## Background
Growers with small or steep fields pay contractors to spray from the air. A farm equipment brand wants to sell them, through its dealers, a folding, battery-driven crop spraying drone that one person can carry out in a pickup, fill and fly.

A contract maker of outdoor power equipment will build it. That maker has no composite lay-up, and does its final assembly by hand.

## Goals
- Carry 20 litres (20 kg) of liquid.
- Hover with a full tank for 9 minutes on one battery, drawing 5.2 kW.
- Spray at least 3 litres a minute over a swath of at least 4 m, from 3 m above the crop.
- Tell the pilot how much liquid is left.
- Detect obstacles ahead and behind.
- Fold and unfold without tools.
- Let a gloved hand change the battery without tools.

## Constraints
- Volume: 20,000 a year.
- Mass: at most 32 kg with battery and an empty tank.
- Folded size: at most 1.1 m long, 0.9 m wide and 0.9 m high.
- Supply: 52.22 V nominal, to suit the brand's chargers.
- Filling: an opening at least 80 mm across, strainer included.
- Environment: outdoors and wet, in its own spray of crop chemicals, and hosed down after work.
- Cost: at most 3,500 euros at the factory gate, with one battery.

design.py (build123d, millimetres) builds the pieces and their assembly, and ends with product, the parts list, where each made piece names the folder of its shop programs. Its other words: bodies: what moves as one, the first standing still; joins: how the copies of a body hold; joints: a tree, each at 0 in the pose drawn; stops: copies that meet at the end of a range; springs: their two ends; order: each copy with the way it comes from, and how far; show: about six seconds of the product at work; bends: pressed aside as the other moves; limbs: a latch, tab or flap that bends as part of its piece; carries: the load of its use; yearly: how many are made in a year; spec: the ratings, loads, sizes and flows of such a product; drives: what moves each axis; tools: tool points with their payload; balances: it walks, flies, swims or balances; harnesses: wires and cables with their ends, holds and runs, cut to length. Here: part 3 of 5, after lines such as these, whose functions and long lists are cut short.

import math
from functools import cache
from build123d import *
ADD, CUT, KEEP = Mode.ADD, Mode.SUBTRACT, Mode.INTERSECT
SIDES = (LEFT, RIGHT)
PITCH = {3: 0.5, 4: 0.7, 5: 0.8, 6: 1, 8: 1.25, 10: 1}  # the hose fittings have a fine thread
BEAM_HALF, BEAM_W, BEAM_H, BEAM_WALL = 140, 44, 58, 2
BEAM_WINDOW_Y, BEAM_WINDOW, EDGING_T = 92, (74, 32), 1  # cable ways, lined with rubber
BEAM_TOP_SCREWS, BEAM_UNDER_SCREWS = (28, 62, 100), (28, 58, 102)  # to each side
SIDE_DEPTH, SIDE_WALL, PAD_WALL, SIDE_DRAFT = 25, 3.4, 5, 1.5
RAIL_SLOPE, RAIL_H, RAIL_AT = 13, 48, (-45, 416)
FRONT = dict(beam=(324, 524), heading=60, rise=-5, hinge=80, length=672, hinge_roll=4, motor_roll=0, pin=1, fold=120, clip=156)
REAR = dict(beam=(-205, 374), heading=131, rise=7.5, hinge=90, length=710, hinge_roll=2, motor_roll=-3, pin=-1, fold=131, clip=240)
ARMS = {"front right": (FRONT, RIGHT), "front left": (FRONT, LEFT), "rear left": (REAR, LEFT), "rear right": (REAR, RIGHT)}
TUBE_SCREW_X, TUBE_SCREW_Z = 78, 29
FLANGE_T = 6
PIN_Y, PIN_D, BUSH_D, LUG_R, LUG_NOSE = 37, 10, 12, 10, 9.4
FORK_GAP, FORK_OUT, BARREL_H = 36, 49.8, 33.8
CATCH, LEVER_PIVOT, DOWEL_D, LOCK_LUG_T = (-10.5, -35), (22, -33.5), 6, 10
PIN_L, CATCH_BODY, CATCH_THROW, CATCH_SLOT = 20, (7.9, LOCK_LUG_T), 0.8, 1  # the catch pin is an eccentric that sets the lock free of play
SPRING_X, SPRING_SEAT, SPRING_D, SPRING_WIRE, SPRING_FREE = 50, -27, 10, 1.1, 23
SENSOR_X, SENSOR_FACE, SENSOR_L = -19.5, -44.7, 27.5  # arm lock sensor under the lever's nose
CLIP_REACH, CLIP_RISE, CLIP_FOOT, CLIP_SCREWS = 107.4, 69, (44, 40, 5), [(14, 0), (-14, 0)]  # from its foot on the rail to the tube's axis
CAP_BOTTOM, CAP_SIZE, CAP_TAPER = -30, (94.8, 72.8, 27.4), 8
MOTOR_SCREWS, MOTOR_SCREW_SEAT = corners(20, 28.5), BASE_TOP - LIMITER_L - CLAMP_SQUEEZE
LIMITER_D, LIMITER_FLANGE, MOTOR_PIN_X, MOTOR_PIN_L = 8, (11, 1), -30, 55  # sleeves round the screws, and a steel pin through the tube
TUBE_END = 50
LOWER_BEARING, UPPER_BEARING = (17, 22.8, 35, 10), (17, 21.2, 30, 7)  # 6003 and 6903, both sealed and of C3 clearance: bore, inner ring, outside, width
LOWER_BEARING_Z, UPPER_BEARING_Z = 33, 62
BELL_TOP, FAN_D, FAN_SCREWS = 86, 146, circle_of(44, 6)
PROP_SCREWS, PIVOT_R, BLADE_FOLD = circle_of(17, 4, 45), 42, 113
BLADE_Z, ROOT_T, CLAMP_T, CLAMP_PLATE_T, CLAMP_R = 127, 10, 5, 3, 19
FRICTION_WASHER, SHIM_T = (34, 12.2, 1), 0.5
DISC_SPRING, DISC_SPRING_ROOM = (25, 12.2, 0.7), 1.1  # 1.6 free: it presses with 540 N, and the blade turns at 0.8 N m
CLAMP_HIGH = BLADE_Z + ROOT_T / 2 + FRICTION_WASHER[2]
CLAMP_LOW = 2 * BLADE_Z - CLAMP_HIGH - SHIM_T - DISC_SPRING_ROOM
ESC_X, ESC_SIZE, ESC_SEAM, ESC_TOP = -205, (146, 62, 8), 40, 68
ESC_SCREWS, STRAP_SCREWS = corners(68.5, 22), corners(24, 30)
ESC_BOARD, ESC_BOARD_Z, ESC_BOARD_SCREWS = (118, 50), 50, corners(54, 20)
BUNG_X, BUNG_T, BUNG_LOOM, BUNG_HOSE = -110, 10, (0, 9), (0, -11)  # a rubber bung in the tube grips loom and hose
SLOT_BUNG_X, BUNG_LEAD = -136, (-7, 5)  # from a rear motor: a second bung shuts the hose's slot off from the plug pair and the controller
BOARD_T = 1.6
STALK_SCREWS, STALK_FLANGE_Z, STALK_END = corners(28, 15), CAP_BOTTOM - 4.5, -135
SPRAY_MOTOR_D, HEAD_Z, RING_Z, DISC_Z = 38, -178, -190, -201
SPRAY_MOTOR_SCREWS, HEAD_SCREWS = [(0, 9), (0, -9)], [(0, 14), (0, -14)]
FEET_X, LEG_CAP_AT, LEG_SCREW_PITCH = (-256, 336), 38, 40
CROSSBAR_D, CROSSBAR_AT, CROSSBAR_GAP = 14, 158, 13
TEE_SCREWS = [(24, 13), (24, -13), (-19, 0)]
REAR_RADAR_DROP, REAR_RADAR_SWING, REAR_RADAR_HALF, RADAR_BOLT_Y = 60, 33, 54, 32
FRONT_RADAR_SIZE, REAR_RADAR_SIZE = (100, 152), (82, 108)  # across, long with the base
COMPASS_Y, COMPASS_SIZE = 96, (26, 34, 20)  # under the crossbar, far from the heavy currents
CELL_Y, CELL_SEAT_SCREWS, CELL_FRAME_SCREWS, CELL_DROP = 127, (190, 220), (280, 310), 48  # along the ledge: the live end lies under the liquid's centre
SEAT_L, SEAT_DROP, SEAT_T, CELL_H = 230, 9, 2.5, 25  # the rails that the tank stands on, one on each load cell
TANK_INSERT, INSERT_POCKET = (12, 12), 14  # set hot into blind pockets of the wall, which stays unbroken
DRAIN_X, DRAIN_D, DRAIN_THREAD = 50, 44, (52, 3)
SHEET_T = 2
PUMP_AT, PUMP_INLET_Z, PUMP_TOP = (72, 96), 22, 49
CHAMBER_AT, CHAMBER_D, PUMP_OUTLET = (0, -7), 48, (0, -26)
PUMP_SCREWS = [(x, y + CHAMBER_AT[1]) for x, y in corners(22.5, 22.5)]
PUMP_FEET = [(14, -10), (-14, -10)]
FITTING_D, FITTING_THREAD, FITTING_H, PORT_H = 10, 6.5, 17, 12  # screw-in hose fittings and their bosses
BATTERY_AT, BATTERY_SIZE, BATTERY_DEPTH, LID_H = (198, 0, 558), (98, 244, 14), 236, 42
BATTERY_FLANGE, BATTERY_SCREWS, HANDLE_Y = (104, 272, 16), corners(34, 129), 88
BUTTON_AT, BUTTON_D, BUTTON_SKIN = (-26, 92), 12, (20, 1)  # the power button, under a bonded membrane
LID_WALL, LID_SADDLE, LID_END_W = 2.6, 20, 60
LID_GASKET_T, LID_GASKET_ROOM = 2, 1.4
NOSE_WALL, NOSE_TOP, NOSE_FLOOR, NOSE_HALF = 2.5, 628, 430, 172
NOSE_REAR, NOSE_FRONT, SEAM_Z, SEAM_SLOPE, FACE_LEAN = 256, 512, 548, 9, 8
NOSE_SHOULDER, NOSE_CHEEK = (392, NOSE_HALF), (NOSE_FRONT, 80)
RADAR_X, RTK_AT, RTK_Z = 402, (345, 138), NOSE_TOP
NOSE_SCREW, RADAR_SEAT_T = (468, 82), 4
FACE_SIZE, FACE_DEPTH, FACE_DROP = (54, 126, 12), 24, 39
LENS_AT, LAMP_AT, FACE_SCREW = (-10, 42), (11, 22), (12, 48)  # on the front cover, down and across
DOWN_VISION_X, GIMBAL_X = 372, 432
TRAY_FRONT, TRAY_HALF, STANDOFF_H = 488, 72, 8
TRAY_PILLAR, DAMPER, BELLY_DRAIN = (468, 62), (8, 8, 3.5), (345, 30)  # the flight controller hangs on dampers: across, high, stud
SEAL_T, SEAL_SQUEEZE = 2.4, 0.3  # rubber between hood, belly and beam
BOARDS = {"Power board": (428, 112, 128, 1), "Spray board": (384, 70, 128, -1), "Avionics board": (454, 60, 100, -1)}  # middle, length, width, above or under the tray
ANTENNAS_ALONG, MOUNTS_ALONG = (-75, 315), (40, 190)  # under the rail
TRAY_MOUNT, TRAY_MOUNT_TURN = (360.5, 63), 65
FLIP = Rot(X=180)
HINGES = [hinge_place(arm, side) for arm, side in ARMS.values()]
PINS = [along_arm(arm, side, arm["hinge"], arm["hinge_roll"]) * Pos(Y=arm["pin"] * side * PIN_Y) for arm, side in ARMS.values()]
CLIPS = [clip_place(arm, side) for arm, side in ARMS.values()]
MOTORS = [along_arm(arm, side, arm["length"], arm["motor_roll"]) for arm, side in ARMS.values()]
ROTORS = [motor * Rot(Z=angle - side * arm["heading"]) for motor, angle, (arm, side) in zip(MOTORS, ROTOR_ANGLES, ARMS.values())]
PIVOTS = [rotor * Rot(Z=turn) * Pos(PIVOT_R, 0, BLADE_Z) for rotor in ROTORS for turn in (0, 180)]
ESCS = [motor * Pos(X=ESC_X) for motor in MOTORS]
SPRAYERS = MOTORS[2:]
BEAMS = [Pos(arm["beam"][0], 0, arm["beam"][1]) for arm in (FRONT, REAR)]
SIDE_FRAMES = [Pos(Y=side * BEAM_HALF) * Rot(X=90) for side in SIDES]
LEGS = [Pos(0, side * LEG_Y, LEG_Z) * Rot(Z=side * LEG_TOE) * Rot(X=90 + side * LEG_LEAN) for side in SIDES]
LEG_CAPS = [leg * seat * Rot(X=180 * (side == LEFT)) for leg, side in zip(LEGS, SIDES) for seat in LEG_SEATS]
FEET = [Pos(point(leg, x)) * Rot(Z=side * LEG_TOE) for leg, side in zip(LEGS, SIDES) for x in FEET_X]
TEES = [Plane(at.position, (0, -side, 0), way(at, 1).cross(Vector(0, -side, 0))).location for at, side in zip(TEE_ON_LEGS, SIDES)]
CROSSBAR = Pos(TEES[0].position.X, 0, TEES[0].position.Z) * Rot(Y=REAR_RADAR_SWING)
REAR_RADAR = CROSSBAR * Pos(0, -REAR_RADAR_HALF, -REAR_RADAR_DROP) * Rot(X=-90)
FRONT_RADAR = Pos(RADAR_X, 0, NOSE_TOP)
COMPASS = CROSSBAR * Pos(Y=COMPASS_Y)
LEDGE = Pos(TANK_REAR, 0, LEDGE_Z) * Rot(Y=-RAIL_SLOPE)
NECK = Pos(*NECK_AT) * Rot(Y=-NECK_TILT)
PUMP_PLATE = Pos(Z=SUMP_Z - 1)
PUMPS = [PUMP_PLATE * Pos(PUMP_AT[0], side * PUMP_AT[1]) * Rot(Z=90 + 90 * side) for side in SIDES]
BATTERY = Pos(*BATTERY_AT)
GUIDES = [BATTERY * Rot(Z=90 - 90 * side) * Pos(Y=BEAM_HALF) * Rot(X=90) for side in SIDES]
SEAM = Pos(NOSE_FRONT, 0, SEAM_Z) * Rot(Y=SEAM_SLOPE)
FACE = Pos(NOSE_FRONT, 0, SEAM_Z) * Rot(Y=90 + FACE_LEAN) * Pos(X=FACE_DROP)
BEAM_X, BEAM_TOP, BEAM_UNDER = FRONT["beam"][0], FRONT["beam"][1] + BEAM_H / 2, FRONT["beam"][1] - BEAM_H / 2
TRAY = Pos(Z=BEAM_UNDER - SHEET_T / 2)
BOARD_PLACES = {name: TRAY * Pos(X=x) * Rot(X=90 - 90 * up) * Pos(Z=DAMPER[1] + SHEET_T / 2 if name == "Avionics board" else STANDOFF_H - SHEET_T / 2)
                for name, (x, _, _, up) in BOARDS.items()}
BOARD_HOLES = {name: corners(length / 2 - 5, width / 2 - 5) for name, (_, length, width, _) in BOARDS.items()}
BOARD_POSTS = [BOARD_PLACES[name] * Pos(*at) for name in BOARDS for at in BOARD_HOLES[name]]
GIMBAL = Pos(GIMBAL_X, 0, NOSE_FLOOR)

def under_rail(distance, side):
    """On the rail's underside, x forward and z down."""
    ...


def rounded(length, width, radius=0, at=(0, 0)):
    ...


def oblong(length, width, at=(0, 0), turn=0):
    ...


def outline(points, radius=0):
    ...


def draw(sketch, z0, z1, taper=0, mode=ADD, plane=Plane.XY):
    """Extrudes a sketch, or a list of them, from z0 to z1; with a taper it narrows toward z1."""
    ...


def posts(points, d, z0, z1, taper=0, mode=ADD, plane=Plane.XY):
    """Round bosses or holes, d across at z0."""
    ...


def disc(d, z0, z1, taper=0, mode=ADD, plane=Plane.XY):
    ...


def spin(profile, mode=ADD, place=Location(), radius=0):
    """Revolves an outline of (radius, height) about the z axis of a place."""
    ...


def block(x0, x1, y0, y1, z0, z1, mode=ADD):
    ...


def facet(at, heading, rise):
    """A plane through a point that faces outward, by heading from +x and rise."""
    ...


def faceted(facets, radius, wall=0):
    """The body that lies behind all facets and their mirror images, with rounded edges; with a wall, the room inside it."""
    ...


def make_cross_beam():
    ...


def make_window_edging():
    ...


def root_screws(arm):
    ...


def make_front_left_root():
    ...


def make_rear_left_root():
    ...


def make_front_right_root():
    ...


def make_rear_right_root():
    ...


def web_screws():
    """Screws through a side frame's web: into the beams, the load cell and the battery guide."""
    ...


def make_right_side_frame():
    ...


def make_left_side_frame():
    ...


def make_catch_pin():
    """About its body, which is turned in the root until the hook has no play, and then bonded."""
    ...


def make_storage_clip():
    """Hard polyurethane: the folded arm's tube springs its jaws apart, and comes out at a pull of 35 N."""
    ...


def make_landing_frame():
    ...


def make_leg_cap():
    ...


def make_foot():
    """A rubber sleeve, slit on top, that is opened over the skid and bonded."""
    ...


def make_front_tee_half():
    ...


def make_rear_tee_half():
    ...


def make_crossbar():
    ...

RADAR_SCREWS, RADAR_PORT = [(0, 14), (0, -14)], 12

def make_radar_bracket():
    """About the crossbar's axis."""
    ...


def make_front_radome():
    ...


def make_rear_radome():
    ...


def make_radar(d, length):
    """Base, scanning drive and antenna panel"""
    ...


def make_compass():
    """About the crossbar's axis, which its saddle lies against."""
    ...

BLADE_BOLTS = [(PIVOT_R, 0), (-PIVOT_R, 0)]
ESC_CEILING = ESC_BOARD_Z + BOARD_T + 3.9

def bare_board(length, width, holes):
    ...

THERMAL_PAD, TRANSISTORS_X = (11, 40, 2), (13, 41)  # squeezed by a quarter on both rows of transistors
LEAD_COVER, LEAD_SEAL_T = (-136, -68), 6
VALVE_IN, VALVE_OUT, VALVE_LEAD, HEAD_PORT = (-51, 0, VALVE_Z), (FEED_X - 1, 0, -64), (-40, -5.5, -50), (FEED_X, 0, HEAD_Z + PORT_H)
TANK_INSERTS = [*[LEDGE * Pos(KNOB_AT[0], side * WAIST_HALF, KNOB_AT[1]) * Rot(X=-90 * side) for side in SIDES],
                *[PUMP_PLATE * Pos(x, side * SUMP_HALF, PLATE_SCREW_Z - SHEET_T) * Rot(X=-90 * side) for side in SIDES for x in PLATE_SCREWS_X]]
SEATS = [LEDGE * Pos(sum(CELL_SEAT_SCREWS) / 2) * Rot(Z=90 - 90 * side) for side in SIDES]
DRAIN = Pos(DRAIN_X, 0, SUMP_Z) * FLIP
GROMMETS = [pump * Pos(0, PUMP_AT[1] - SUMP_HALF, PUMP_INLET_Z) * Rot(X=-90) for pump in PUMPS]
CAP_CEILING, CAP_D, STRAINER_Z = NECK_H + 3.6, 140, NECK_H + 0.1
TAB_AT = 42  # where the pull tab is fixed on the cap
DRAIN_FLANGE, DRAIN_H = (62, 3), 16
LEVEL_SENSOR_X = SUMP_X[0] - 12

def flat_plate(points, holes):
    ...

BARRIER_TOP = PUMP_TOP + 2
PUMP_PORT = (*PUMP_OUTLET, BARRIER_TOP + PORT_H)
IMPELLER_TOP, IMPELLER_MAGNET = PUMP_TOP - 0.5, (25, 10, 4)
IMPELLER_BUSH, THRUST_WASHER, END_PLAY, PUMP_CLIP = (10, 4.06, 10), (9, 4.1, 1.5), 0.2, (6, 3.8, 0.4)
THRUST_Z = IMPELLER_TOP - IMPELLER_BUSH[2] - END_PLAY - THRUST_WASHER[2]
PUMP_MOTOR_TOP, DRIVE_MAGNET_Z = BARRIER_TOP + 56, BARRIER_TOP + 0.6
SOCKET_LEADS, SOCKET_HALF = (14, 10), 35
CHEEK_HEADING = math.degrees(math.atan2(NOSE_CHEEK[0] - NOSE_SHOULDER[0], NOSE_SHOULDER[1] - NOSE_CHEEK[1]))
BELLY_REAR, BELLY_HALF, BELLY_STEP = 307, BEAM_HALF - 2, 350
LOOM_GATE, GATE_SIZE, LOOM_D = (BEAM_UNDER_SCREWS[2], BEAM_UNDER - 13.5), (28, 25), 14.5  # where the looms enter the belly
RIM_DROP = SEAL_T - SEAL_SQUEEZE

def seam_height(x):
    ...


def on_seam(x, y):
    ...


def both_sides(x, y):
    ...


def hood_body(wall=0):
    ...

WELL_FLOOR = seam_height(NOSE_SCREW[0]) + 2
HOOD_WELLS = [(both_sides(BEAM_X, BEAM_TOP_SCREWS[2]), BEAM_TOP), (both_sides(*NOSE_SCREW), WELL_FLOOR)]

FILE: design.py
def make_nose_hood():
    with BuildPart() as hood:
        add(hood_body())
        split(bisect_by=Plane(SEAM))
        add(hood_body(NOSE_WALL), mode=CUT)
        for wells, floor in HOOD_WELLS:
            with BuildPart():
                posts(wells, 17, NOSE_TOP + 5, floor, 1)
                add(hood_body(NOSE_WALL / 2), mode=KEEP)
            posts(wells, 12.4, NOSE_TOP + 5, floor + NOSE_WALL, 1, CUT)
            posts(wells, 4.6, floor, floor + NOSE_WALL, mode=CUT)
        posts([(RADAR_X - 6, 0)], 126, NOSE_TOP - 2, NOSE_TOP - RADAR_SEAT_T, 70)
        posts([(RADAR_X + x, y) for x, y in RADAR_SCREWS], 4.6, NOSE_TOP - RADAR_SEAT_T, NOSE_TOP, 0.7, CUT)
        posts([(RADAR_X, 0)], RADAR_PORT + 0.1, NOSE_TOP - RADAR_SEAT_T, NOSE_TOP, 0.7, CUT)
        posts(both_sides(*RTK_AT), 12.4, RTK_Z - NOSE_WALL, RTK_Z, mode=CUT)
    return hood.part


def belly_body(wall=0):
    facets = [facet((BELLY_REAR, 0, BEAM_UNDER), 180, -2), facet((0, BELLY_HALF, SEAM_Z + 30), 90, -1.5), facet((0, BELLY_HALF - 26, NOSE_FLOOR), 90, -42),
              facet(on_seam(*NOSE_CHEEK), CHEEK_HEADING + 2, -8), Plane(FACE), facet((NOSE_FRONT - 36, 0, NOSE_FLOOR), 0, -35), facet((0, 0, NOSE_FLOOR), 0, -90), facet((0, 0, NOSE_TOP), 0, 90)]
    return faceted(facets, 5, wall)


def belly_rim():
    """Seen from the side: the rim runs under the beam, then up to the seam."""
    return [(x, z - RIM_DROP) for x, z in ((200, BEAM_UNDER), (BELLY_STEP, BEAM_UNDER), (BELLY_STEP + 3, seam_height(BELLY_STEP + 3)), (600, seam_height(600)))]


def loom_gates():
    with BuildPart() as gates:
        for side in SIDES:
            draw(rounded(16, GATE_SIZE[0], at=(BELLY_REAR + 2, side * LOOM_GATE[0])), BEAM_UNDER, BEAM_UNDER - GATE_SIZE[1], 4)
    return gates.part


def face_holes():
    """Behind the front cover: the leads' way and two screw holes."""
    with BuildPart() as pins:
        draw(rounded(33, 63, 6, (2, 0)), -1, NOSE_WALL, FACE_LEAN + 2, plane=Plane(FACE * FLIP))
        posts(both_sides(*FACE_SCREW), 4.9, -1, NOSE_WALL, FACE_LEAN + 1, plane=Plane(FACE * FLIP))
    return pins.part


VISION_SCREW_Y, GIMBAL_SCREW_Y = 22, 16
BELLY_SCREWS = both_sides(BEAM_X, BEAM_UNDER_SCREWS[1]) + both_sides(*TRAY_PILLAR)


def make_nose_belly():
    with BuildPart() as belly:
        add(belly_body())
        with BuildPart() as shelves:  # they close the hood's shoulders from below
            add(hood_body())
            split(bisect_by=Plane(SEAM), keep=Keep.BOTTOM)
            extrude(shelves.faces().filter_by(Plane(SEAM))[0], NOSE_WALL + RIM_DROP, dir=(0, 0, -1), mode=Mode.REPLACE)
            split(bisect_by=Plane.YZ.offset(NOSE_SHOULDER[0] - 2))
        with BuildPart(mode=CUT):
            add(belly_body(NOSE_WALL))
            posts(BELLY_SCREWS, 17, NOSE_FLOOR, BEAM_UNDER - SHEET_T, 1, CUT)
        draw(outline([*belly_rim(), (600, 700), (200, 700)]), -200, 200, mode=CUT, plane=Plane.XZ)
        posts(both_sides(*NOSE_SCREW), 9, WELL_FLOOR - 16, WELL_FLOOR, 1)
        with BuildPart():  # hollow pillars under the hood's screws
            posts(both_sides(*NOSE_SCREW), 17, NOSE_FLOOR, WELL_FLOOR - 13, 1)
            add(belly_body(NOSE_WALL / 2), mode=KEEP)
        posts(both_sides(*NOSE_SCREW), 12.4, NOSE_FLOOR, WELL_FLOOR - 16, 1, CUT)
        posts(both_sides(*NOSE_SCREW), 3.4, WELL_FLOOR, WELL_FLOOR - 13, 0.5, CUT)
        posts(BELLY_SCREWS, 12.4, NOSE_FLOOR, BEAM_UNDER - SHEET_T - NOSE_WALL, 1, CUT)
        posts(BELLY_SCREWS, 4.6, BEAM_UNDER - 6, BEAM_UNDER, mode=CUT)
        for holes, d in ((both_sides(DOWN_VISION_X, LENS_AT[1]), 14.4), (both_sides(DOWN_VISION_X, VISION_SCREW_Y) + both_sides(GIMBAL_X, GIMBAL_SCREW_Y), 3.4), ([(GIMBAL_X, 0)], 12),
                         (both_sides(*BELLY_DRAIN), 3)):
            posts(holes, d, NOSE_FLOOR, NOSE_FLOOR + NOSE_WALL, mode=CUT)
        add(loom_gates(), mode=CUT)
        add(face_holes(), mode=CUT)
    return belly.part


def make_hood_seal():
    """It lies under the whole rim of the hood and floors its overhang; its skirt hugs the beam's back and ends, and fills the step of the belly's rim."""
    back, (_, foot, knee, _) = BEAM_X - BEAM_W / 2 + SEAL_SQUEEZE, belly_rim()
    with BuildPart() as seal:
        add(hood_body())
        split(bisect_by=Plane(SEAM), keep=Keep.BOTTOM)
        rim = seal.faces().filter_by(Plane(SEAM))[0]
        extrude(rim, SEAL_T, dir=(0, 0, -1), mode=Mode.REPLACE)
        draw(outline([(back - SEAL_T, NOSE_TOP), (back - SEAL_T, BEAM_TOP - 10), (BEAM_X + 20, BEAM_TOP - 10), (BEAM_X + 20, BEAM_UNDER), (foot[0] + 0.7, BEAM_UNDER),
                      (knee[0] + 0.7, knee[1]), (knee[0] + 0.7, NOSE_TOP)]), -BEAM_HALF, BEAM_HALF, plane=Plane.XZ)
        split(bisect_by=Plane(SEAM), keep=Keep.BOTTOM)
        draw(rounded(BEAM_W - 2 * SEAL_SQUEEZE, 200, 5, (BEAM_X, BEAM_TOP - SEAL_SQUEEZE - 100)), -BEAM_HALF, BEAM_HALF, mode=CUT, plane=Plane.XZ)
        inside = [(back, BELLY_HALF - 5), (NOSE_CHEEK[0] - 80, BELLY_HALF - 5), (NOSE_FRONT - 5, NOSE_CHEEK[1] - 3)]
        draw(outline([*inside, *[(x, -y) for x, y in inside[::-1]]]), NOSE_FLOOR, NOSE_TOP, mode=CUT)
        block(back - 5, back + 5, SEAL_SQUEEZE - SOCKET_HALF, SOCKET_HALF - SEAL_SQUEEZE, BEAM_UNDER, BEAM_TOP + 3 - SEAL_SQUEEZE, CUT)
    return seal.part


def make_belly_seal():
    """Stuck under the beam. The looms are laid into its slit eyes, which the belly's gates then press shut."""
    (width, depth), start, end, squeeze = GATE_SIZE, BELLY_REAR - 2, BELLY_REAR + 6, 0.7
    with BuildPart() as seal:
        block(start, end, -BEAM_HALF, BEAM_HALF, BEAM_UNDER - SEAL_T, BEAM_UNDER)
        for side in SIDES:
            y, top, low = side * LOOM_GATE[0], width / 2 + squeeze, width / 2 + squeeze - depth * math.tan(math.radians(4))
            block(start, BELLY_STEP, side * (BELLY_HALF - 6), side * BEAM_HALF, BEAM_UNDER - SEAL_T, BEAM_UNDER)
            draw(Pos(y, BEAM_UNDER) * outline([(top, 0), (low, -depth - squeeze), (-low, -depth - squeeze), (-top, 0)]), start, end, plane=Plane.YZ)
            posts([(y, LOOM_GATE[1])], LOOM_D, start, end, mode=CUT, plane=Plane.YZ)
            block(start, end, y - SEAL_SQUEEZE, y + SEAL_SQUEEZE, NOSE_FLOOR, LOOM_GATE[1], CUT)
    return seal.part


def make_front_cover():
    height, width, radius = FACE_SIZE
    inside = FACE_DEPTH - NOSE_WALL
    with BuildPart() as cover:
        for wall, mode in ((0, ADD), (NOSE_WALL, CUT)):
            with BuildPart(mode=mode) as dish:
                draw(rounded(height - 2 * wall, width - 2 * wall, radius - wall), 0, FACE_DEPTH - wall, 4)
                fillet(dish.edges().group_by(Axis.Z)[-1], 3.5 - wall)
        posts(both_sides(*FACE_SCREW), 8, inside, 0, 0.7)
        posts(both_sides(*FACE_SCREW), 2.9, 0, inside, 0.5, CUT)
        for at, d in ((LENS_AT, 14.4), (LAMP_AT, 16.2), ((LENS_AT[0], VISION_SCREW_Y), 3.4)):
            posts(both_sides(*at), d, inside, FACE_DEPTH, mode=CUT)
    return cover.part


def make_vision_sensor():
    """Its face is on z = 0, and the lenses look along +z."""
    with BuildPart() as sensor:
        draw(rounded(18, 104, 5), -12, 0)
        posts(both_sides(0, LENS_AT[1]), 14, 0, 4)
        posts(both_sides(0, VISION_SCREW_Y), 3, 0, -8, mode=CUT)
    return sensor.part


def make_lamp():
    with BuildPart() as lamp:
        spin([(0, -10), (10, -10), (10, 0), (8, 0), (8, 3), (5, 4.5), (0, 5)])
    return lamp.part


CAMERA_DROP = 26


def make_gimbal_base():
    with BuildPart() as base:
        draw(rounded(26, 58, 6), 0, -7)
        for side in SIDES:
            draw(oblong(38, 24, (0, -19), 90), side * 18, side * 28, plane=Plane.XZ)
        posts([(0, -CAMERA_DROP)], 8, -24, 24, mode=CUT, plane=Plane.XZ)
        posts(both_sides(0, GIMBAL_SCREW_Y), 3, 0, -6.5, mode=CUT)
    return base.part


def make_camera():
    with BuildPart() as camera:
        disc(30, -17.8, 17.8, plane=Plane.XZ)
        disc(8, -24, 24, plane=Plane.XZ)
        disc(16, 0, 20, plane=Plane.YZ)
    return camera.part


TRAY_OUTLINE = [(BEAM_X - 9, -TRAY_HALF), (TRAY_FRONT, -TRAY_HALF), (TRAY_FRONT, TRAY_HALF), (BEAM_X - 9, TRAY_HALF)]


def tray_holes():
    return [*[(4.2, (post.position.X, post.position.Y)) for post in BOARD_POSTS], *[(4.5, at) for y in BEAM_UNDER_SCREWS[:2] for at in both_sides(BEAM_X, y)],
            *[(4.5, at) for at in both_sides(*TRAY_MOUNT)], *[(5.4, at) for at in both_sides(*TRAY_PILLAR)]]


def make_board_tray():
    return flat_plate(TRAY_OUTLINE, tray_holes())


# Headers at the boards' edges: x, side, pins. Their pegs and the arms' XT90 sockets need large holes
EDGE_SOCKETS = {"Power board": {"spray link": (-28, 1, 8), "avionics link": (17, -1, 14)},
                "Spray board": {"link": (16, -1, 8), "left atomizer": (-16.5, -1, 6), "left pump": (-1.5, -1, 4), "right atomizer": (-16.5, 1, 6), "right pump": (-1.5, 1, 4)},
                "Avionics board": {"link": (-7, 1, 14)}}
XT90_AT, XT90_PITCH, XT90_HOLE = {name: (10, side * 25) if arm is FRONT else (-16, side * 40) for name, (arm, side) in ARMS.items()}, 10.9, 3.8
TERMINAL_AT, TERMINAL_H, TERMINAL_HOLE = (-11, 12), 13.5, 1.475  # press-fit terminals of the battery's leads
TERMINAL_PINS = [(2.54 * (i - 2.5), 2.54 * (j - 2.5)) for i in range(6) for j in range(6)]


def nose_board(name):
    _, length, width, _ = BOARDS[name]
    pegs = [(x + dx, side * (width / 2 - 4.63)) for x, side, pins in EDGE_SOCKETS[name].values()
            for dx in ([hand * (0.75 * (pins - 2) - 2.14) for hand in SIDES] if pins > 6 else [0])]
    holes = {3.2: BOARD_HOLES[name], 3: pegs}
    if name == "Power board":
        holes[XT90_HOLE] = [(x + side * XT90_PITCH / 2, y) for x, y in XT90_AT.values() for side in SIDES]
        holes[TERMINAL_HOLE] = [(x + dx, y + dy) for x, y in both_sides(*TERMINAL_AT) for dx, dy in TERMINAL_PINS]
    return bare_board(length, width, holes)


def make_power_board():
    return nose_board("Power board")


def make_spray_board():
    return nose_board("Spray board")


def make_avionics_board():
    return nose_board("Avionics board")


RADIO_TOP = 36


def make_radio():
    """Bridges the battery socket on the front beam."""
    with BuildPart() as radio:
        draw(rounded(40, 110, 4), 20, RADIO_TOP)
        for side in SIDES:
            block(-14, 14, side * 48, side * 55, 0, 20)
            block(-14, 14, side * 48, side * 69, 0, 3)
        posts(both_sides(0, BEAM_TOP_SCREWS[1]), 4.5, 0, 3, mode=CUT)
    return radio.part


def make_rtk_antenna():
    with BuildPart() as antenna:
        disc(44, 0, 32, 2)
        fillet(antenna.edges().sort_by(Axis.Z)[-1], 4)
        disc(12, 0, -11)
    return antenna.part


def make_radio_antenna():
    with BuildPart() as antenna:
        disc(4, -7, 0)
        disc(14, 0, 14)
        spin([(0, -2), (5.5, -2), (4.5, 58), (3, 61), (0, 61)], place=Pos(Z=13) * Rot(Y=-RAIL_SLOPE))
    return antenna.part


MOUNT_H, MOUNT_TIE_X = 6, 8


def make_tie_mount():
    """The bundle lies along x, and the tie passes under the bridge."""
    with BuildPart() as mount:
        block(-6, 13, -5, 5, 0, MOUNT_H)
        block(MOUNT_TIE_X - 2.6, MOUNT_TIE_X + 2.6, -5, 5, 0, MOUNT_H - 2.5, CUT)
        disc(8.2, 2, MOUNT_H, mode=CUT)
        disc(4.5, 0, 2, mode=CUT)
    return mount.part


# Standard parts

def hexagon(across_flats):
    with BuildSketch() as sketch:
        RegularPolygon(across_flats / 2, 6, major_radius=False)
    return sketch.sketch

@cache
def make_screw(size):
    """ISO 4762 cap screws, ISO 7380 button screws and pan-head tapping screws, by their catalogue names."""
    standard, numbers = size.split()
    d, length = map(float, numbers.lstrip("M").split("x"))
    r = d / 2
    with BuildPart() as screw:
        if standard == "TAPPING":
            spin([(0, -length), (0.1 * d, -length), (r, 0.8 * d - length), (r, 0), (0.95 * d, 0), (0.95 * d, 0.48 * d), (0.62 * d, 0.83 * d), (0, 0.83 * d)])
            for turn in (0, 90):
                draw(oblong(0.95 * d, 0.2 * d, turn=turn), 0.4 * d, d, mode=CUT)
        else:
            shank = [(0, -length), (0.38 * d, -length), (r, 0.12 * d - length), (r, 0)]
            if standard == "ISO4762":
                head, height, key = {3: 2.75, 4: 3.5, 5: 4.25, 8: 6.5}[d], d, {3: 2.5, 4: 3, 5: 4, 8: 6}[d]
                spin([*shank, (head, 0), (head, 0.9 * d), (0.9 * head, d), (0, d)])
            else:
                head, height, key = {3: 2.85, 4: 3.8, 5: 4.75, 6: 5.25}[d], 0.55 * d, {3: 2, 4: 2.5, 5: 3, 6: 4}[d]
                spin([*shank, (head, 0), (head, 0.15 * height), (0.9 * head, 0.4 * height), (0.5 * head, height), (0, height)])
            draw(hexagon(key), 0.45 * height, height, mode=CUT)
    return screw.part


def make_nut(d, across_flats, height, collar=0):
    with BuildPart() as nut:
        draw(hexagon(across_flats), 0, height)
        if collar:
            disc(0.94 * across_flats, height, height + collar, 20)
        disc(d, 0, height + collar, mode=CUT)
    return nut.part


def make_clinch_nut(d, shank, outside, height):
    with BuildPart() as nut:
        disc(outside, 0, height)
        disc(shank, -0.9, 0)
        disc(d, -0.9, height, mode=CUT)
    return nut.part


def make_damper():
    d, height, stud = DAMPER
    with BuildPart() as damper:
        disc(d, -height, 0)
        disc(3, -height - stud, -height)
        disc(3, -4, 0, mode=CUT)
    return damper.part


def make_dowel(length):
    with BuildPart() as dowel:
        disc(DOWEL_D, 0, length)
        chamfer(dowel.edges().filter_by(GeomType.CIRCLE), 0.5)
    return dowel.part


def make_hinge_pin():
    """ISO 7379 shoulder screw 10 x 50, M8."""
    r = PIN_D / 2 - 0.015
    with BuildPart() as pin:
        spin([(0, -63), (3.3, -63), (4, -62.3), (4, -50), (r - 0.3, -50), (r, -49.7), (r, 0), (8, 0), (8, 6.4), (7.4, 7), (0, 7)])
        draw(hexagon(5), 3, 7, mode=CUT)
    return pin.part


def make_hinge_bush():
    """Pressed in, its bore is E10 and runs on the pin."""
    bore = PIN_D / 2 + 0.02
    with BuildPart() as bush:
        spin([(bore, -12), (BUSH_D / 2 - 0.4, -12), (BUSH_D / 2 + 0.04, -11), (BUSH_D / 2 + 0.04, 0), (9, 0), (9, 1), (bore + 0.5, 1), (bore, 0.5)])
    return bush.part


def make_bearing_rings(bore, between, outside, width):
    """The row of balls is drawn as a ridge in the outer ring, which runs in the inner ring's groove"""
    balls = [(between / 2 - depth, share * width) for depth, share in ((0, 0.37), (0.6, 0.42), (0.6, 0.58), (0, 0.63))]
    with BuildPart() as inner:
        spin([(bore / 2 + 0.4, 0), (between / 2, 0), *balls, (between / 2, width), (bore / 2 + 0.4, width), (bore / 2, width - 0.4), (bore / 2, 0.4)])
    with BuildPart() as outer:
        spin([(outside / 2, 0), (between / 2, 0), *balls, (between / 2, width), (outside / 2, width)])
    return inner.part, outer.part


# Parts list: what each piece is, where its copies stand, and the bodies that share them out

ARM_BODIES, LEVER_BODIES, ROTOR_BODIES = ([f"{name} {part}" for name in ARMS] for part in ("arm", "lock", "rotor"))
BLADE_BODIES = [f"{name} blade {n}" for name in ARMS for n in (1, 2)]
DISC_BODIES, PUMP_BODIES = ([f"{side} {part}" for side in ("left", "right")] for part in ("atomizer", "pump"))
REAR_ARMS = ARM_BODIES[2:]
CAST, BAR, SHEET, NYLON, WET = "aluminium A380", "aluminium 6061-T6", "aluminium 5052-H32", "PA6-GF30", "PP-GF30"
TOUGH, SPRING_STEEL = "alloy steel 42CrMo4", "stainless spring steel 301"
BLACK, GREY, PALE, RADOME = "#1d1e21 plastic", "#b9bac2 plastic", "#d3d4d6 plastic", "#9a9eb0 plastic"
BLACK_PAINT, FRAME_PAINT, PALE_PAINT, STEEL = "#26272a paint", "#45444a paint", "#c9cacd paint", "stainless steel"


def made(material, finish, places, on=None, **more):
    return dict(material=material, finish=finish, places=places, on=on, **more)


def bought(name, finish, places, on=None, **more):
    return dict(bought=name, finish=finish, places=places, on=on, **more)


def each(places, points=((0, 0),), z=0, turn=Location()):
    return [place * Pos(*at, z) * turn for place in places for at in points]


def thread(d, start, end, male=False, pitch=None):
    return {"male": male, "d": d, "pitch": pitch or PITCH[d], "from": list(start), "to": list(end)}


def tapped(points, d, z0, z1):
    return [thread(d, (*at, z0), (*at, z1)) for at in points]


def on_side_frames(points, depth):
    return [frame * Pos(*at, -side * depth) * Rot(X=90 + 90 * side) for frame, side in zip(SIDE_FRAMES, SIDES) for at in points]


HERE = [Location()]
VISION = [FACE * Pos(LENS_AT[0], 0, FACE_DEPTH - NOSE_WALL), Pos(DOWN_VISION_X, 0, NOSE_FLOOR + NOSE_WALL) * FLIP]
RTKS = each(HERE, both_sides(*RTK_AT), RTK_Z)
ANTENNAS = [under_rail(distance, side) for side in SIDES for distance in ANTENNAS_ALONG]
MOUNTS = [[*[under_rail(distance, side) for distance in MOUNTS_ALONG], Pos(BEAM_X, side * BEAM_UNDER_SCREWS[2], BEAM_UNDER) * FLIP,
           TRAY * Pos(TRAY_MOUNT[0], side * TRAY_MOUNT[1], SHEET_T / 2) * Rot(Z=-side * TRAY_MOUNT_TURN)] for side in SIDES]
TRAY_MOUNTS = [row[-1] for row in MOUNTS]
TIE_MOUNTS = [*MOUNTS[0][:-1], *MOUNTS[1][:-1], *TRAY_MOUNTS]
ON_BEAM = Pos(BEAM_X, 0, BEAM_TOP)
BUNGS, BUNG_COPIES = each(ESCS, [(BUNG_X - BUNG_T / 2, 0)], turn=Plane.YZ.location), [f"{which} bung-{n}" for which in ("Front", "Rear") for n in (1, 2)]
FITTINGS = [*[pump * Pos(*PUMP_PORT) for pump in PUMPS], *[sprayer * Pos(*HEAD_PORT) for sprayer in SPRAYERS]]
MOTOR_SET = "frameless brushless outrunner motor, stator 100 x 28, 59 rpm/V, 52 V 4600 W, sensorless"
PUMP_MOTOR = "brushless pump motor with driver and Hall encoder, 52 V 80 W"
COUPLING = "magnetic disc coupling, two six-pole neodymium rings 25 x 10 x 4, encapsulated in PPS"
SPRAY_MOTOR = "sealed brushless motor with driver and Hall encoder, 52 V 150 W"
EDGING = "self-adhesive rubber grommet edging, cut to length"
PILOT_CAMERA = "pilot camera on a tilt servo gimbal with encoder, 12 V 4 W"

# Machine screws without thread lock or a lock nut carry a nylon locking patch
PIECES = {
    "Cross beam": made(BAR, BLACK_PAINT, BEAMS),
    "Window edging": bought(f"{EDGING} 198", "black rubber", each(BEAMS, both_sides(BEAM_W / 2, BEAM_WINDOW_Y), turn=Plane.YZ.location), material="rubber EPDM", grams=1),
    "Left side frame": made(CAST, FRAME_PAINT, SIDE_FRAMES[:1]),
    "Right side frame": made(CAST, FRAME_PAINT, SIDE_FRAMES[1:]),
    "Beam screw, thread lock": bought("ISO4762 M5x16", STEEL, on_side_frames(web_screws()[0], PAD_WALL)),
    **{f"{name.capitalize()} root": made(CAST, FRAME_PAINT, [hinge]) for name, hinge in zip(ARMS, HINGES)},
    "Root screw, thread lock": bought("ISO4762 M5x16", STEEL, on_side_frames(root_screws(FRONT) + root_screws(REAR), SIDE_DEPTH + FLANGE_T)),
    "Catch pin": made("stainless steel 420", STEEL, each(HINGES, [(CATCH[0], CATCH[1] + CATCH_THROW)])),
    "Hinge pin": bought("ISO 7379 shoulder screw 10 x 50, M8, class 12.9, zinc flake", "zinc steel", each(PINS, z=FORK_OUT / 2), material=TOUGH, grams=46, threads=[thread(8, (0, 0, -50), (0, 0, -63), True)]),
    "Hinge nut": bought("ISO7040 M8", STEEL, each(PINS, z=FORK_OUT / 2 - 50, turn=FLIP)),
    "Storage clip": made("TPU", BLACK, CLIPS),
    "Clip screw, thread lock": bought("ISO7380 M5x16", STEEL, each(CLIPS, CLIP_SCREWS, CLIP_FOOT[2] - 0.2)),
    "Landing frame": made(BAR, BLACK_PAINT, LEGS),
    "Leg cap": made(NYLON, BLACK, LEG_CAPS),
    "Leg screw": bought("ISO4762 M5x35", STEEL, each(LEG_CAPS, [(side * LEG_SCREW_PITCH / 2, 0) for side in SIDES], 15)),
    "Foot": made("rubber EPDM", "black rubber", FEET),
    "Crossbar": made(BAR, BLACK_PAINT, [CROSSBAR]),
    "Front tee half": made(NYLON, BLACK, TEES),
    "Rear tee half": made(NYLON, BLACK, TEES),
    "Tee screw": bought("TAPPING 4.2x16", STEEL, each(TEES, TEE_SCREWS, 4)),
    "Radar bracket": made(SHEET, BLACK_PAINT, [CROSSBAR]),
    "Bracket screw": bought("ISO4762 M4x25", STEEL, each([CROSSBAR], both_sides(0, RADAR_BOLT_Y), CROSSBAR_D / 2)),
    "Bracket nut": bought("ISO10511 M4", STEEL, each([CROSSBAR], both_sides(0, RADAR_BOLT_Y), -CROSSBAR_D / 2 - SHEET_T, FLIP)),
    "Compass": bought("sealed three-axis compass module with CAN, 12 V 0.5 W", BLACK, [COMPASS], grams=18, threads=tapped([(0, 0)], 4, -CROSSBAR_D / 2, -COMPASS_SIZE[2])),
    "Compass screw": bought("ISO4762 M4x25", STEEL, each([COMPASS], z=CROSSBAR_D / 2)),
    "Rear radar": bought("phased-array radar module 24 GHz, 84 mm, 12 V 12 W", PALE_PAINT, [REAR_RADAR], grams=260, threads=tapped(RADAR_SCREWS, 4, 0, 10)),
    "Front radar": bought("phased-array radar module 24 GHz, 102 mm, 12 V 18 W", "#2b2c30 paint", [FRONT_RADAR], grams=420, threads=tapped(RADAR_SCREWS, 4, 0, 10)),
    "Rear radome": made("ASA", RADOME, [REAR_RADAR]),
    "Front radome": made("ASA", RADOME, [FRONT_RADAR]),
    "Radar screw": bought("ISO7380 M4x10", STEEL, each([REAR_RADAR], RADAR_SCREWS, -SHEET_T, FLIP) + each([FRONT_RADAR], RADAR_SCREWS, -RADAR_SEAT_T, FLIP)),
    "Radome screw": bought("TAPPING 4.2x13", STEEL, each([REAR_RADAR], z=REAR_RADAR_SIZE[1] + SHEET_T)),
    "Knuckle": made(CAST, BLACK_PAINT, HINGES, ARM_BODIES),
    "Hinge bush": bought("flanged polymer plain bearing 10 x 12 x 13", "dark grey plastic", [pin * Rot(X=turn) * Pos(Z=BARREL_H / 2) for pin in PINS for turn in (0, 180)], ARM_BODIES, material="acetal (POM)", grams=1),
    "Lock lever": made(TOUGH, BLACK_PAINT, HINGES, LEVER_BODIES),
    "Lever pin": bought("ISO2338 6x20", STEEL, each(HINGES, [LEVER_PIVOT], -PIN_L / 2), ARM_BODIES),
    "Lock spring": made("stainless steel 304", STEEL, each(HINGES, [(SPRING_X, SPRING_SEAT)], turn=Rot(X=90)), ARM_BODIES),
    "Lock sensor": bought("inductive proximity sensor 4 mm, range 1.5 mm, 12 V, NPN", BLACK, each(HINGES, [(SENSOR_X, SENSOR_FACE)], turn=Rot(X=-90)), grams=1),
    **{f"{name.capitalize()} tube": bought("carbon fibre tube 45 x 2, cut and slotted", "#1b1c1e plastic", [motor], [f"{name} arm"], material="carbon fibre", grams=round(0.42 * (arm["length"] - arm["hinge"] + 35)))
       for (name, (arm, _)), motor in zip(ARMS.items(), MOTORS)},
    "Tube screw": bought("ISO7380 M5x8", STEEL, [hinge * Rot(X=turn) * Pos(TUBE_SCREW_X, 0, TUBE_SCREW_Z) for hinge in HINGES for turn in (0, 180)], ARM_BODIES),
    "Arm end cap": made("ASA", "#55545c plastic", each(MOTORS, [(TUBE_END, 0)], turn=Rot(Y=90)), ARM_BODIES),
    "Motor base": made(NYLON, BLACK, MOTORS, ARM_BODIES),
    "Motor cap": made(NYLON, BLACK, MOTORS, ARM_BODIES),
    "Motor pin": bought("ISO2338 6x55", STEEL, each(MOTORS, [(MOTOR_PIN_X, 0)], CAP_BOTTOM + 3), ARM_BODIES),
    "Compression limiter": bought("flanged compression limiter 8 x 5.2 x 45, anodised", "aluminium", each(MOTORS, MOTOR_SCREWS, MOTOR_SCREW_SEAT), ARM_BODIES, material=BAR, grams=4),
    "Motor screw, thread lock": bought("ISO4762 M5x55", STEEL, each(MOTORS, MOTOR_SCREWS, MOTOR_SCREW_SEAT - LIMITER_FLANGE[1], FLIP), ARM_BODIES),
    "Stator hub": made(CAST, PALE_PAINT, MOTORS, ARM_BODIES),
    "Stator": bought(MOTOR_SET, "copper", MOTORS, ARM_BODIES, material="electrical steel M270-35A", grams=760),
    "Lower bearing outer ring": bought("BEARING 6003", STEEL, each(MOTORS, z=LOWER_BEARING_Z), ARM_BODIES),
    "Lower bearing inner ring": bought("BEARING 6003", STEEL, each(MOTORS, z=LOWER_BEARING_Z), ROTOR_BODIES),
    "Upper bearing outer ring": bought("BEARING 6903", STEEL, each(MOTORS, z=UPPER_BEARING_Z), ARM_BODIES),
    "Upper bearing inner ring": bought("BEARING 6903", STEEL, each(MOTORS, z=UPPER_BEARING_Z), ROTOR_BODIES),
    "Wave spring": bought("wave spring for a 30 mm bearing, 3.3 mm free, 65 N at 2 mm", STEEL, each(MOTORS, z=UPPER_BEARING_Z + UPPER_BEARING[3]), ARM_BODIES,
                          material=SPRING_STEEL, grams=0.6, flexible=True),
    "Bearing spacer": made(BAR, "aluminium", each(MOTORS, z=LOWER_BEARING_Z + LOWER_BEARING[3]), ROTOR_BODIES),
    "Rotor shaft": made("stainless steel 303", STEEL, ROTORS, ROTOR_BODIES),
    "Shaft washer": bought("DIN 440 washer 6.6 x 22 x 2", STEEL, each(ROTORS, z=LOWER_BEARING_Z, turn=FLIP), ROTOR_BODIES, material="stainless steel 304", grams=5),
    "Shaft screw, thread lock": bought("ISO7380 M6x12", STEEL, each(ROTORS, z=LOWER_BEARING_Z - 2, turn=FLIP), ROTOR_BODIES),
    "Bell": made(CAST, PALE_PAINT, ROTORS, ROTOR_BODIES),
    "Magnet ring": bought(MOTOR_SET, "#77797f paint", ROTORS, ROTOR_BODIES, material="mild steel S235", grams=330),
    "Fan": made(NYLON, PALE, ROTORS, ROTOR_BODIES),
    "Fan screw, thread lock": bought("ISO7380 M3x8", STEEL, each(ROTORS, FAN_SCREWS, BELL_TOP + 2.2), ROTOR_BODIES),
    "Propeller hub": made(CAST, BLACK_PAINT, ROTORS, ROTOR_BODIES),
    "Clamp plate": made("aluminium 7075-T6", BLACK_PAINT, each(ROTORS, z=CLAMP_HIGH), ROTOR_BODIES),
    "Propeller screw, thread lock": bought("ISO4762 M5x60", STEEL, each(ROTORS, PROP_SCREWS, CLAMP_HIGH + CLAMP_PLATE_T), ROTOR_BODIES),
    "Clockwise blade": made(NYLON, "#24272d plastic", PIVOTS[0:2] + PIVOTS[4:6], BLADE_BODIES[0:2] + BLADE_BODIES[4:6]),
    "Anticlockwise blade": made(NYLON, "#24272d plastic", PIVOTS[2:4] + PIVOTS[6:8], BLADE_BODIES[2:4] + BLADE_BODIES[6:8]),
    "Pivot sleeve": bought("spacer sleeve 12 x 8.2 x 13.6", STEEL, each(PIVOTS, z=CLAMP_LOW - BLADE_Z), ROTOR_BODIES, material="stainless steel 304", grams=6),
    "Pivot spring": bought("DIN 2093 disc spring C 25 x 12.2 x 0.7", STEEL, each(PIVOTS, z=CLAMP_LOW - BLADE_Z), ROTOR_BODIES, material=SPRING_STEEL, grams=2, flexible=True),
    "Pivot shim": bought("hard shim washer 12.2 x 34 x 0.5", STEEL, each(PIVOTS, z=CLAMP_LOW + DISC_SPRING_ROOM - BLADE_Z), ROTOR_BODIES, material=SPRING_STEEL, grams=3),
    "Friction washer": bought("PTFE thrust washer 12.2 x 34 x 1", "dark grey plastic", [pivot * Pos(Z=z) for pivot in PIVOTS for z in (-ROOT_T / 2 - FRICTION_WASHER[2], ROOT_T / 2)], ROTOR_BODIES, material="PTFE", grams=2),
    "Pivot screw": bought("ISO4762 M8x35", "blackened steel", each(ROTORS, BLADE_BOLTS, CLAMP_HIGH + CLAMP_PLATE_T), ROTOR_BODIES),
    "Pivot nut": bought("ISO7040 M8", "blackened steel", each(ROTORS, BLADE_BOLTS, CLAMP_LOW - CLAMP_T, FLIP), ROTOR_BODIES),
    "Controller tray": made(NYLON, BLACK, ESCS, ARM_BODIES),
    "Controller strap": made(NYLON, BLACK, ESCS, ARM_BODIES),
    "Strap screw": bought("TAPPING 4.2x16", STEEL, each(ESCS, STRAP_SCREWS, -4, FLIP), ARM_BODIES),
    "Controller housing": made(CAST, PALE_PAINT, ESCS, ARM_BODIES),
    "Controller gasket": made("foam", "black rubber", each(ESCS, z=ESC_SEAM, turn=FLIP), ARM_BODIES),
    "Controller board": made("FR4", "green plastic", each(ESCS, z=ESC_BOARD_Z), ARM_BODIES),  # potted in its housing up to the terminals
    "Thermal pad": made("silicone", "grey rubber", each(ESCS, [(x, 0) for x in TRANSISTORS_X], ESC_CEILING, FLIP), ARM_BODIES),
    "Controller board screw": bought("ISO7380 M3x6", STEEL, each(ESCS, ESC_BOARD_SCREWS, ESC_BOARD_Z, FLIP), ARM_BODIES),
    "Housing screw": bought("TAPPING 2.9x13", STEEL, each(ESCS, ESC_SCREWS, ESC_SEAM + 3), ARM_BODIES),
    "Lead cover": made("ASA", BLACK, MOTORS, ARM_BODIES),
    "Lead seal": made("foam", "black rubber", each(MOTORS, [(LEAD_COVER[1] - LEAD_SEAL_T - 1, 0)], turn=Plane.YZ.location), ARM_BODIES),
    "Front bung": made("rubber EPDM", "black rubber", BUNGS[:2], ARM_BODIES[:2]),
    "Rear bung": made("rubber EPDM", "black rubber", BUNGS[2:], REAR_ARMS),
    "Slot bung": made("rubber EPDM", "black rubber", each(SPRAYERS, [(SLOT_BUNG_X - BUNG_T / 2, 0)], turn=Plane.YZ.location), REAR_ARMS),
    "Slot edging": bought(f"{EDGING} 142", "black rubber", SPRAYERS, REAR_ARMS, material="rubber EPDM", grams=1),
    "Stalk": made(NYLON, BLACK, SPRAYERS, REAR_ARMS),
    "Stalk screw": bought("TAPPING 3.5x13", STEEL, each(SPRAYERS, STALK_SCREWS, STALK_FLANGE_Z, FLIP), REAR_ARMS),
    "Solenoid valve": bought("solenoid valve, normally closed, 6 mm, 52 V 5 W", BLACK, SPRAYERS, REAR_ARMS, material="PP", grams=110),
    "Atomizer motor": bought(SPRAY_MOTOR, "#4a4a50 paint", SPRAYERS, REAR_ARMS, grams=130, threads=tapped(SPRAY_MOTOR_SCREWS, 3, STALK_END, STALK_END - 7) + tapped(HEAD_SCREWS, 3, HEAD_Z, HEAD_Z + 8)),
    "Atomizer rotor": bought(SPRAY_MOTOR, STEEL, SPRAYERS, DISC_BODIES, grams=55),
    "Atomizer screw": bought("ISO7380 M3x8", STEEL, each(SPRAYERS, SPRAY_MOTOR_SCREWS, STALK_END + 3), REAR_ARMS),
    "Spray head": made(WET, BLACK, SPRAYERS, REAR_ARMS),
    "Tooth ring": made(WET, "#b5705c plastic", SPRAYERS, REAR_ARMS),
    "Head screw": bought("ISO7380 M3x20", STEEL, each(SPRAYERS, HEAD_SCREWS, RING_Z - 2, FLIP), REAR_ARMS),
    "Spray disc": made("PPS-GF40", GREY, SPRAYERS, DISC_BODIES),
    "Disc nut": bought("ISO10511 M4", STEEL, each(SPRAYERS, z=DISC_Z - 2, turn=FLIP), DISC_BODIES),
    "Tank": made("HDPE", "#f1f1f2 plastic", HERE),
    "Tank cap": made("PP", GREY, [NECK]),
    "Pull tab": made("PP", "#f0603c plastic", each([NECK], [(TAB_AT, 0)], CAP_CEILING + 3)),
    "Tab screw": bought("TAPPING 3.5x9.5", STEEL, each([NECK], [(TAB_AT, 0)], CAP_CEILING + 5.5)),
    "Cap gasket": made("foam", "black rubber", each([NECK], z=CAP_CEILING, turn=FLIP)),
    "Vent valve": bought("push-in umbrella vent valve 12 mm", "#4b4e58 rubber", each([NECK], z=CAP_CEILING + 3), material="rubber EPDM", grams=4),
    "Filler strainer": bought("stainless mesh filler basket 112 mm", STEEL, each([NECK], z=STRAINER_Z), material="stainless steel 316", grams=45),
    "Tank insert": bought("blind heat-set insert M5, 12 x 12, knurled", "brass", TANK_INSERTS, material="brass C360", grams=9, threads=tapped([(0, 0)], 5, 0, 1.5 - TANK_INSERT[1])),
    "Drain neck": bought("spin-weld tank neck M52 x 3", "#f1f1f2 plastic", [DRAIN], material="HDPE", grams=12,
                         threads=[thread(DRAIN_THREAD[0], (0, 0, DRAIN_FLANGE[1]), (0, 0, DRAIN_H), True, DRAIN_THREAD[1])]),
    "Outlet grommet": bought("top-hat grommet for 16 mm pipe", "black rubber", GROMMETS, material="rubber FKM", grams=3),
    "Outlet strainer": bought("stainless mesh thimble strainer 12 mm", STEEL, GROMMETS, material="stainless steel 316", grams=5, flexible=True),
    "Drain cap": bought("screw cap M52 x 3 with FKM seal", BLACK, [DRAIN], material="PP", grams=16,
                        threads=[thread(DRAIN_THREAD[0], (0, 0, DRAIN_FLANGE[1] + 1), (0, 0, DRAIN_H), False, DRAIN_THREAD[1])]),
    "Load cell": bought("single-point load cell 50 kg for a 400 mm platform", "aluminium", each([LEDGE], both_sides(0, CELL_Y)), material=BAR, grams=170,
                        threads=[thread(5, (u, CELL_Y - BEAM_HALF, -CELL_DROP), (u, BEAM_HALF - CELL_Y, -CELL_DROP)) for u in CELL_FRAME_SCREWS]),
    "Seat rail": made(BAR, BLACK_PAINT, SEATS),
    "Seat screw, thread lock": bought("ISO4762 M5x35", STEEL, each([LEDGE], [at for u in CELL_SEAT_SCREWS for at in both_sides(u, CELL_Y)], -SEAT_DROP - CELL_H, FLIP)),
    "Tank knob": bought("fluted thumb screw M5 x 12 with a 60 mm shoulder", BLACK, each(TANK_INSERTS[:2], z=SEAT_T), material="stainless steel 304", grams=30,
                        threads=[thread(5, (0, 0, 0), (0, 0, -12), True)]),
    "Cell screw, thread lock": bought("ISO4762 M5x16", STEEL, on_side_frames(web_screws()[1], SIDE_WALL)),
    "Pump plate": made(SHEET, BLACK_PAINT, each([PUMP_PLATE], z=-SHEET_T)),
    "Plate screw": bought("ISO7380 M5x10", STEEL, each(TANK_INSERTS[2:], z=SHEET_T)),
    "Level sensor": bought("capacitive empty-tank sensor 12 V", BLACK, each([PUMP_PLATE], [(LEVEL_SENSOR_X, 0)]), grams=20, threads=tapped([(0, 0)], 4, 0, 9)),
    "Level sensor screw": bought("ISO7380 M4x8", STEEL, each([PUMP_PLATE], [(LEVEL_SENSOR_X, 0)], -SHEET_T, FLIP)),
    "Pump casing": made(WET, BLACK, PUMPS),
    "Pump barrier": made(WET, BLACK, PUMPS),
    "Pump seal": bought("ORING 48x1.5", "black rubber", each(PUMPS, [CHAMBER_AT], PUMP_TOP - 0.6), material="rubber FKM"),
    "Impeller": made(WET, GREY, PUMPS, PUMP_BODIES),
    "Impeller magnet": bought(COUPLING, BLACK, each(PUMPS, z=IMPELLER_TOP - IMPELLER_MAGNET[2]), PUMP_BODIES, grams=12),
    "Impeller bush": bought("resin-impregnated carbon bearing bush 4 x 10 x 10", "dark grey plastic", PUMPS, PUMP_BODIES, grams=1),
    "Drive magnet": bought(COUPLING, BLACK, each(PUMPS, z=DRIVE_MAGNET_Z), PUMP_BODIES, grams=12),
    "Pump spindle": bought("alumina pump spindle 4 mm with thrust collar", "white plastic", PUMPS, material="ceramic", grams=1),
    "Thrust washer": bought("alumina thrust washer 4.1 x 9 x 1.5", "white plastic", each(PUMPS, z=THRUST_Z), material="ceramic", grams=0.3),
    "Spindle circlip": bought("DIN 471 circlip 4 x 0.4", STEEL, each(PUMPS, z=THRUST_Z - PUMP_CLIP[2]), material=SPRING_STEEL, grams=0.05, flexible=True),
    "Pump motor": bought(PUMP_MOTOR, BLACK_PAINT, PUMPS, grams=140, threads=tapped(PUMP_SCREWS, 3, BARRIER_TOP, BARRIER_TOP + 5)),
    "Pump rotor": bought(PUMP_MOTOR, STEEL, PUMPS, PUMP_BODIES, grams=70),
    "Pump screw": bought("ISO4762 M3x10", STEEL, each(PUMPS, PUMP_SCREWS, PUMP_TOP - 4, FLIP)),
    "Pump foot screw": bought("TAPPING 4.2x13", STEEL, each(PUMPS, PUMP_FEET, -SHEET_T, FLIP)),
    "Hose fitting": bought("PVDF hose fitting M10 x 1 with FKM seal and union nut, for 10 x 8 hose", BLACK, FITTINGS, ["frame", "frame", *REAR_ARMS], grams=4,
                           threads=[thread(FITTING_D, (0, 0, 0), (0, 0, -FITTING_THREAD), True)]),
    "Flow meter": bought("two-channel electromagnetic flow meter 0.25 to 12 L/min, 12 V", BLACK, BEAMS[1:], material="PP", grams=240),
    "Meter screw": bought("ISO7380 M4x8", STEEL, each(BEAMS[1:], both_sides(0, BEAM_TOP_SCREWS[0]), BEAM_H / 2 + 3)),
    "Battery case": made("PC-ABS V0", PALE, [BATTERY], ["battery"]),
    "Battery lid": made("PC-ABS V0", PALE, [BATTERY], ["battery"]),
    "Lid gasket": made("foam", "black rubber", each([BATTERY], z=-LID_GASKET_ROOM), ["battery"]),
    "Button membrane": made("rubber EPDM", "grey rubber", each([BATTERY], [BUTTON_AT], LID_H), ["battery"]),
    "Battery handle": made(NYLON, GREY, each([BATTERY], z=LID_H), ["battery"]),
    "Handle screw": bought("TAPPING 4.2x16", STEEL, each([BATTERY], both_sides(0, HANDLE_Y), LID_H - LID_WALL, FLIP), ["battery"]),
    "Lid screw": bought("TAPPING 3.5x13", STEEL, each([BATTERY], BATTERY_SCREWS, 3), ["battery"]),
    "Battery cell pack": bought("lithium battery pack 14S 52.22 V 15.5 Ah with BMS protection, switch, fuse and thermistor", "aluminium", [BATTERY], ["battery"], grams=5700),
    "Pack pad": made("foam", "black rubber", each([BATTERY], z=LID_SADDLE - LID_WALL, turn=FLIP), ["battery"]),
    "Battery socket": bought("floating blind-mate blade battery connector 60 V 200 A with leads", BLACK, [ON_BEAM], grams=120),
    "Socket screw": bought("ISO7380 M4x8", STEEL, each([ON_BEAM], both_sides(0, BEAM_TOP_SCREWS[0]), 3)),
    "Battery guide": made(NYLON, BLACK, GUIDES),
    "Guide screw": bought("TAPPING 4.2x16", STEEL, on_side_frames(web_screws()[2], SIDE_WALL)),
    "Board tray": made(SHEET, "aluminium", each([TRAY], z=-SHEET_T / 2)),
    "Tray screw": bought("ISO7380 M4x8", STEEL, each([TRAY], both_sides(BEAM_X, BEAM_UNDER_SCREWS[0]), -SHEET_T / 2, FLIP)),
    "Standoff": bought("STANDOFF M3x8", STEEL, each(BOARD_POSTS[:-4], z=-STANDOFF_H)),
    "Tray nut": bought("CLINCH M4", STEEL, each([TRAY], both_sides(*TRAY_PILLAR), SHEET_T / 2)),
    "Damper nut": bought("CLINCH M3", STEEL, each(BOARD_POSTS[-4:], z=-DAMPER[1] - SHEET_T, turn=FLIP)),
    "Damper": bought("silicone gel vibration damper 8 x 8, M3 male and female", "grey rubber", BOARD_POSTS[-4:], grams=1.5,
                     threads=[thread(3, (0, 0, 0), (0, 0, -4)), thread(3, (0, 0, -DAMPER[1]), (0, 0, -sum(DAMPER[1:])), True)]),
    **{name: made("FR4", "green plastic", [place]) for name, place in BOARD_PLACES.items()},  # conformally coated
    "Board screw": bought("ISO7380 M3x5", STEEL, each(BOARD_POSTS, z=BOARD_T)),
    "Radio module": bought("radio link and RTK receiver module with video processor, 12 V 10 W", "aluminium", [ON_BEAM], grams=150),
    "Radio screw": bought("ISO7380 M4x8", STEEL, each([ON_BEAM], both_sides(0, BEAM_TOP_SCREWS[1]), 3)),
    "Radio antenna": bought("2.4 and 5.8 GHz stud antenna", BLACK, ANTENNAS, grams=14, threads=[thread(4, (0, 0, 0), (0, 0, -7), True)]),
    "Tie mount": bought("screw-on cable tie saddle", BLACK, TIE_MOUNTS, material="PA6", grams=1),
    "Mount screw, thread lock": bought("ISO7380 M4x8", STEEL, each(TIE_MOUNTS, z=2)),
    "Mount nut": bought("ISO4032 M4", STEEL, each(TRAY_MOUNTS, z=-SHEET_T, turn=FLIP)),
    "Nose hood": made("ASA", GREY, HERE),
    "Nose belly": made("ASA", GREY, HERE),
    "Hood seal": made("rubber EPDM", "black rubber", HERE),
    "Belly seal": made("rubber EPDM", "black rubber", HERE),
    "Front cover": made("ASA", GREY, [FACE]),
    "Hood screw": bought("ISO7380 M4x8", STEEL, each(HERE, HOOD_WELLS[0][0], BEAM_TOP + NOSE_WALL)),
    "Cheek screw": bought("TAPPING 4.2x13", STEEL, each(HERE, HOOD_WELLS[1][0], WELL_FLOOR + NOSE_WALL)),
    "Belly screw": bought("ISO7380 M4x10", STEEL, each(HERE, BELLY_SCREWS, BEAM_UNDER - SHEET_T - NOSE_WALL, FLIP)),
    "Front cover screw": bought("TAPPING 3.5x13", STEEL, each([FACE], both_sides(*FACE_SCREW), -NOSE_WALL, FLIP)),
    "Vision sensor": bought("binocular vision camera module 12 V 2 W", BLACK, VISION, grams=45, threads=tapped(both_sides(0, VISION_SCREW_Y), 3, 0, -8)),
    "Vision screw": bought("ISO7380 M3x8", STEEL, each(VISION, both_sides(0, VISION_SCREW_Y), NOSE_WALL)),
    "Lamp": bought("LED spot lamp 12 V 3 W", "clear", each([FACE], both_sides(*LAMP_AT), FACE_DEPTH - NOSE_WALL), grams=12),
    "Gimbal base": bought(PILOT_CAMERA, "dark grey plastic", [GIMBAL], grams=60, threads=tapped(both_sides(0, GIMBAL_SCREW_Y), 3, 0, -6.5)),
    "Pilot camera": bought(PILOT_CAMERA, BLACK, each([GIMBAL], z=-CAMERA_DROP), ["camera"], grams=35),
    "Gimbal screw": bought("ISO7380 M3x8", STEEL, each([GIMBAL], both_sides(0, GIMBAL_SCREW_Y), NOSE_WALL)),
    "RTK antenna": bought("helical GNSS antenna with M12 stud", RADOME, RTKS, grams=35, threads=[thread(12, (0, 0, 0), (0, 0, -11), True, 1.75)]),
    "Antenna nut": bought("ISO4035 M12", STEEL, each(RTKS, z=-NOSE_WALL, turn=FLIP)),
}
PIECES["Atomizer rotor"]["threads"] = [thread(4, (0, 0, DISC_Z), (0, 0, DISC_Z - 8), True)]


def placed(name, shape=None):
    shape = shape or make_screw(PIECES[name]["bought"])
    return [place * shape for place in PIECES[name]["places"]]


if __name__ == "__main__":
    assembly = Compound(children=[
        *placed("Cross beam", make_cross_beam()),  # Cross beam
        *placed("Window edging", make_window_edging()),  # Window edging
        *placed("Left side frame", make_left_side_frame()),  # Left side frame
        *placed("Right side frame", make_right_side_frame()),  # Right side frame
        *placed("Beam screw, thread lock"),  # Beam screw, thread lock
        *placed("Front right root", make_front_right_root()),  # Front right root
        *placed("Front left root", make_front_left_root()),  # Front left root
        *placed("Rear left root", make_rear_left_root()),  # Rear left root

        *placed("Rear right root", make_rear_right_root()),  # Rear right root
        *placed("Root screw, thread lock"),  # Root screw, thread lock
        *placed("Catch pin", make_catch_pin()),  # Catch pin
        *placed("Hinge pin", make_hinge_pin()),  # Hinge pin
        *placed("Hinge nut", make_nut(8, 13, 6.8, 2.4)),  # Hinge nut
        *placed("Storage clip", make_storage_clip()),  # Storage clip
        *placed("Clip screw, thread lock"),  # Clip screw, thread lock
        *placed("Landing frame", make_landing_frame()),  # Landing frame
        *placed("Leg cap", make_leg_cap()),  # Leg cap
        *placed("Leg screw"),  # Leg screw
        *placed("Foot", make_foot()),  # Foot
        *placed("Crossbar", make_crossbar()),  # Crossbar
        *placed("Front tee half", make_front_tee_half()),  # Front tee half
        *placed("Rear tee half", make_rear_tee_half()),  # Rear tee half
        *placed("Tee screw"),  # Tee screw
        *placed("Radar bracket", make_radar_bracket()),  # Radar bracket
        *placed("Bracket screw"),  # Bracket screw
        *placed("Bracket nut", make_nut(4, 7, 3.2, 1.8)),  # Bracket nut
        *placed("Compass", make_compass()),  # Compass
        *placed("Compass screw"),  # Compass screw
        *placed("Rear radar", make_radar(*REAR_RADAR_SIZE)),  # Rear radar
        *placed("Front radar", make_radar(*FRONT_RADAR_SIZE)),  # Front radar
        *placed("Rear radome", make_rear_radome()),  # Rear radome
        *placed("Front radome", make_front_radome()),  # Front radome
        *placed("Radar screw"),  # Radar screw
        *placed("Radome screw"),  # Radome screw
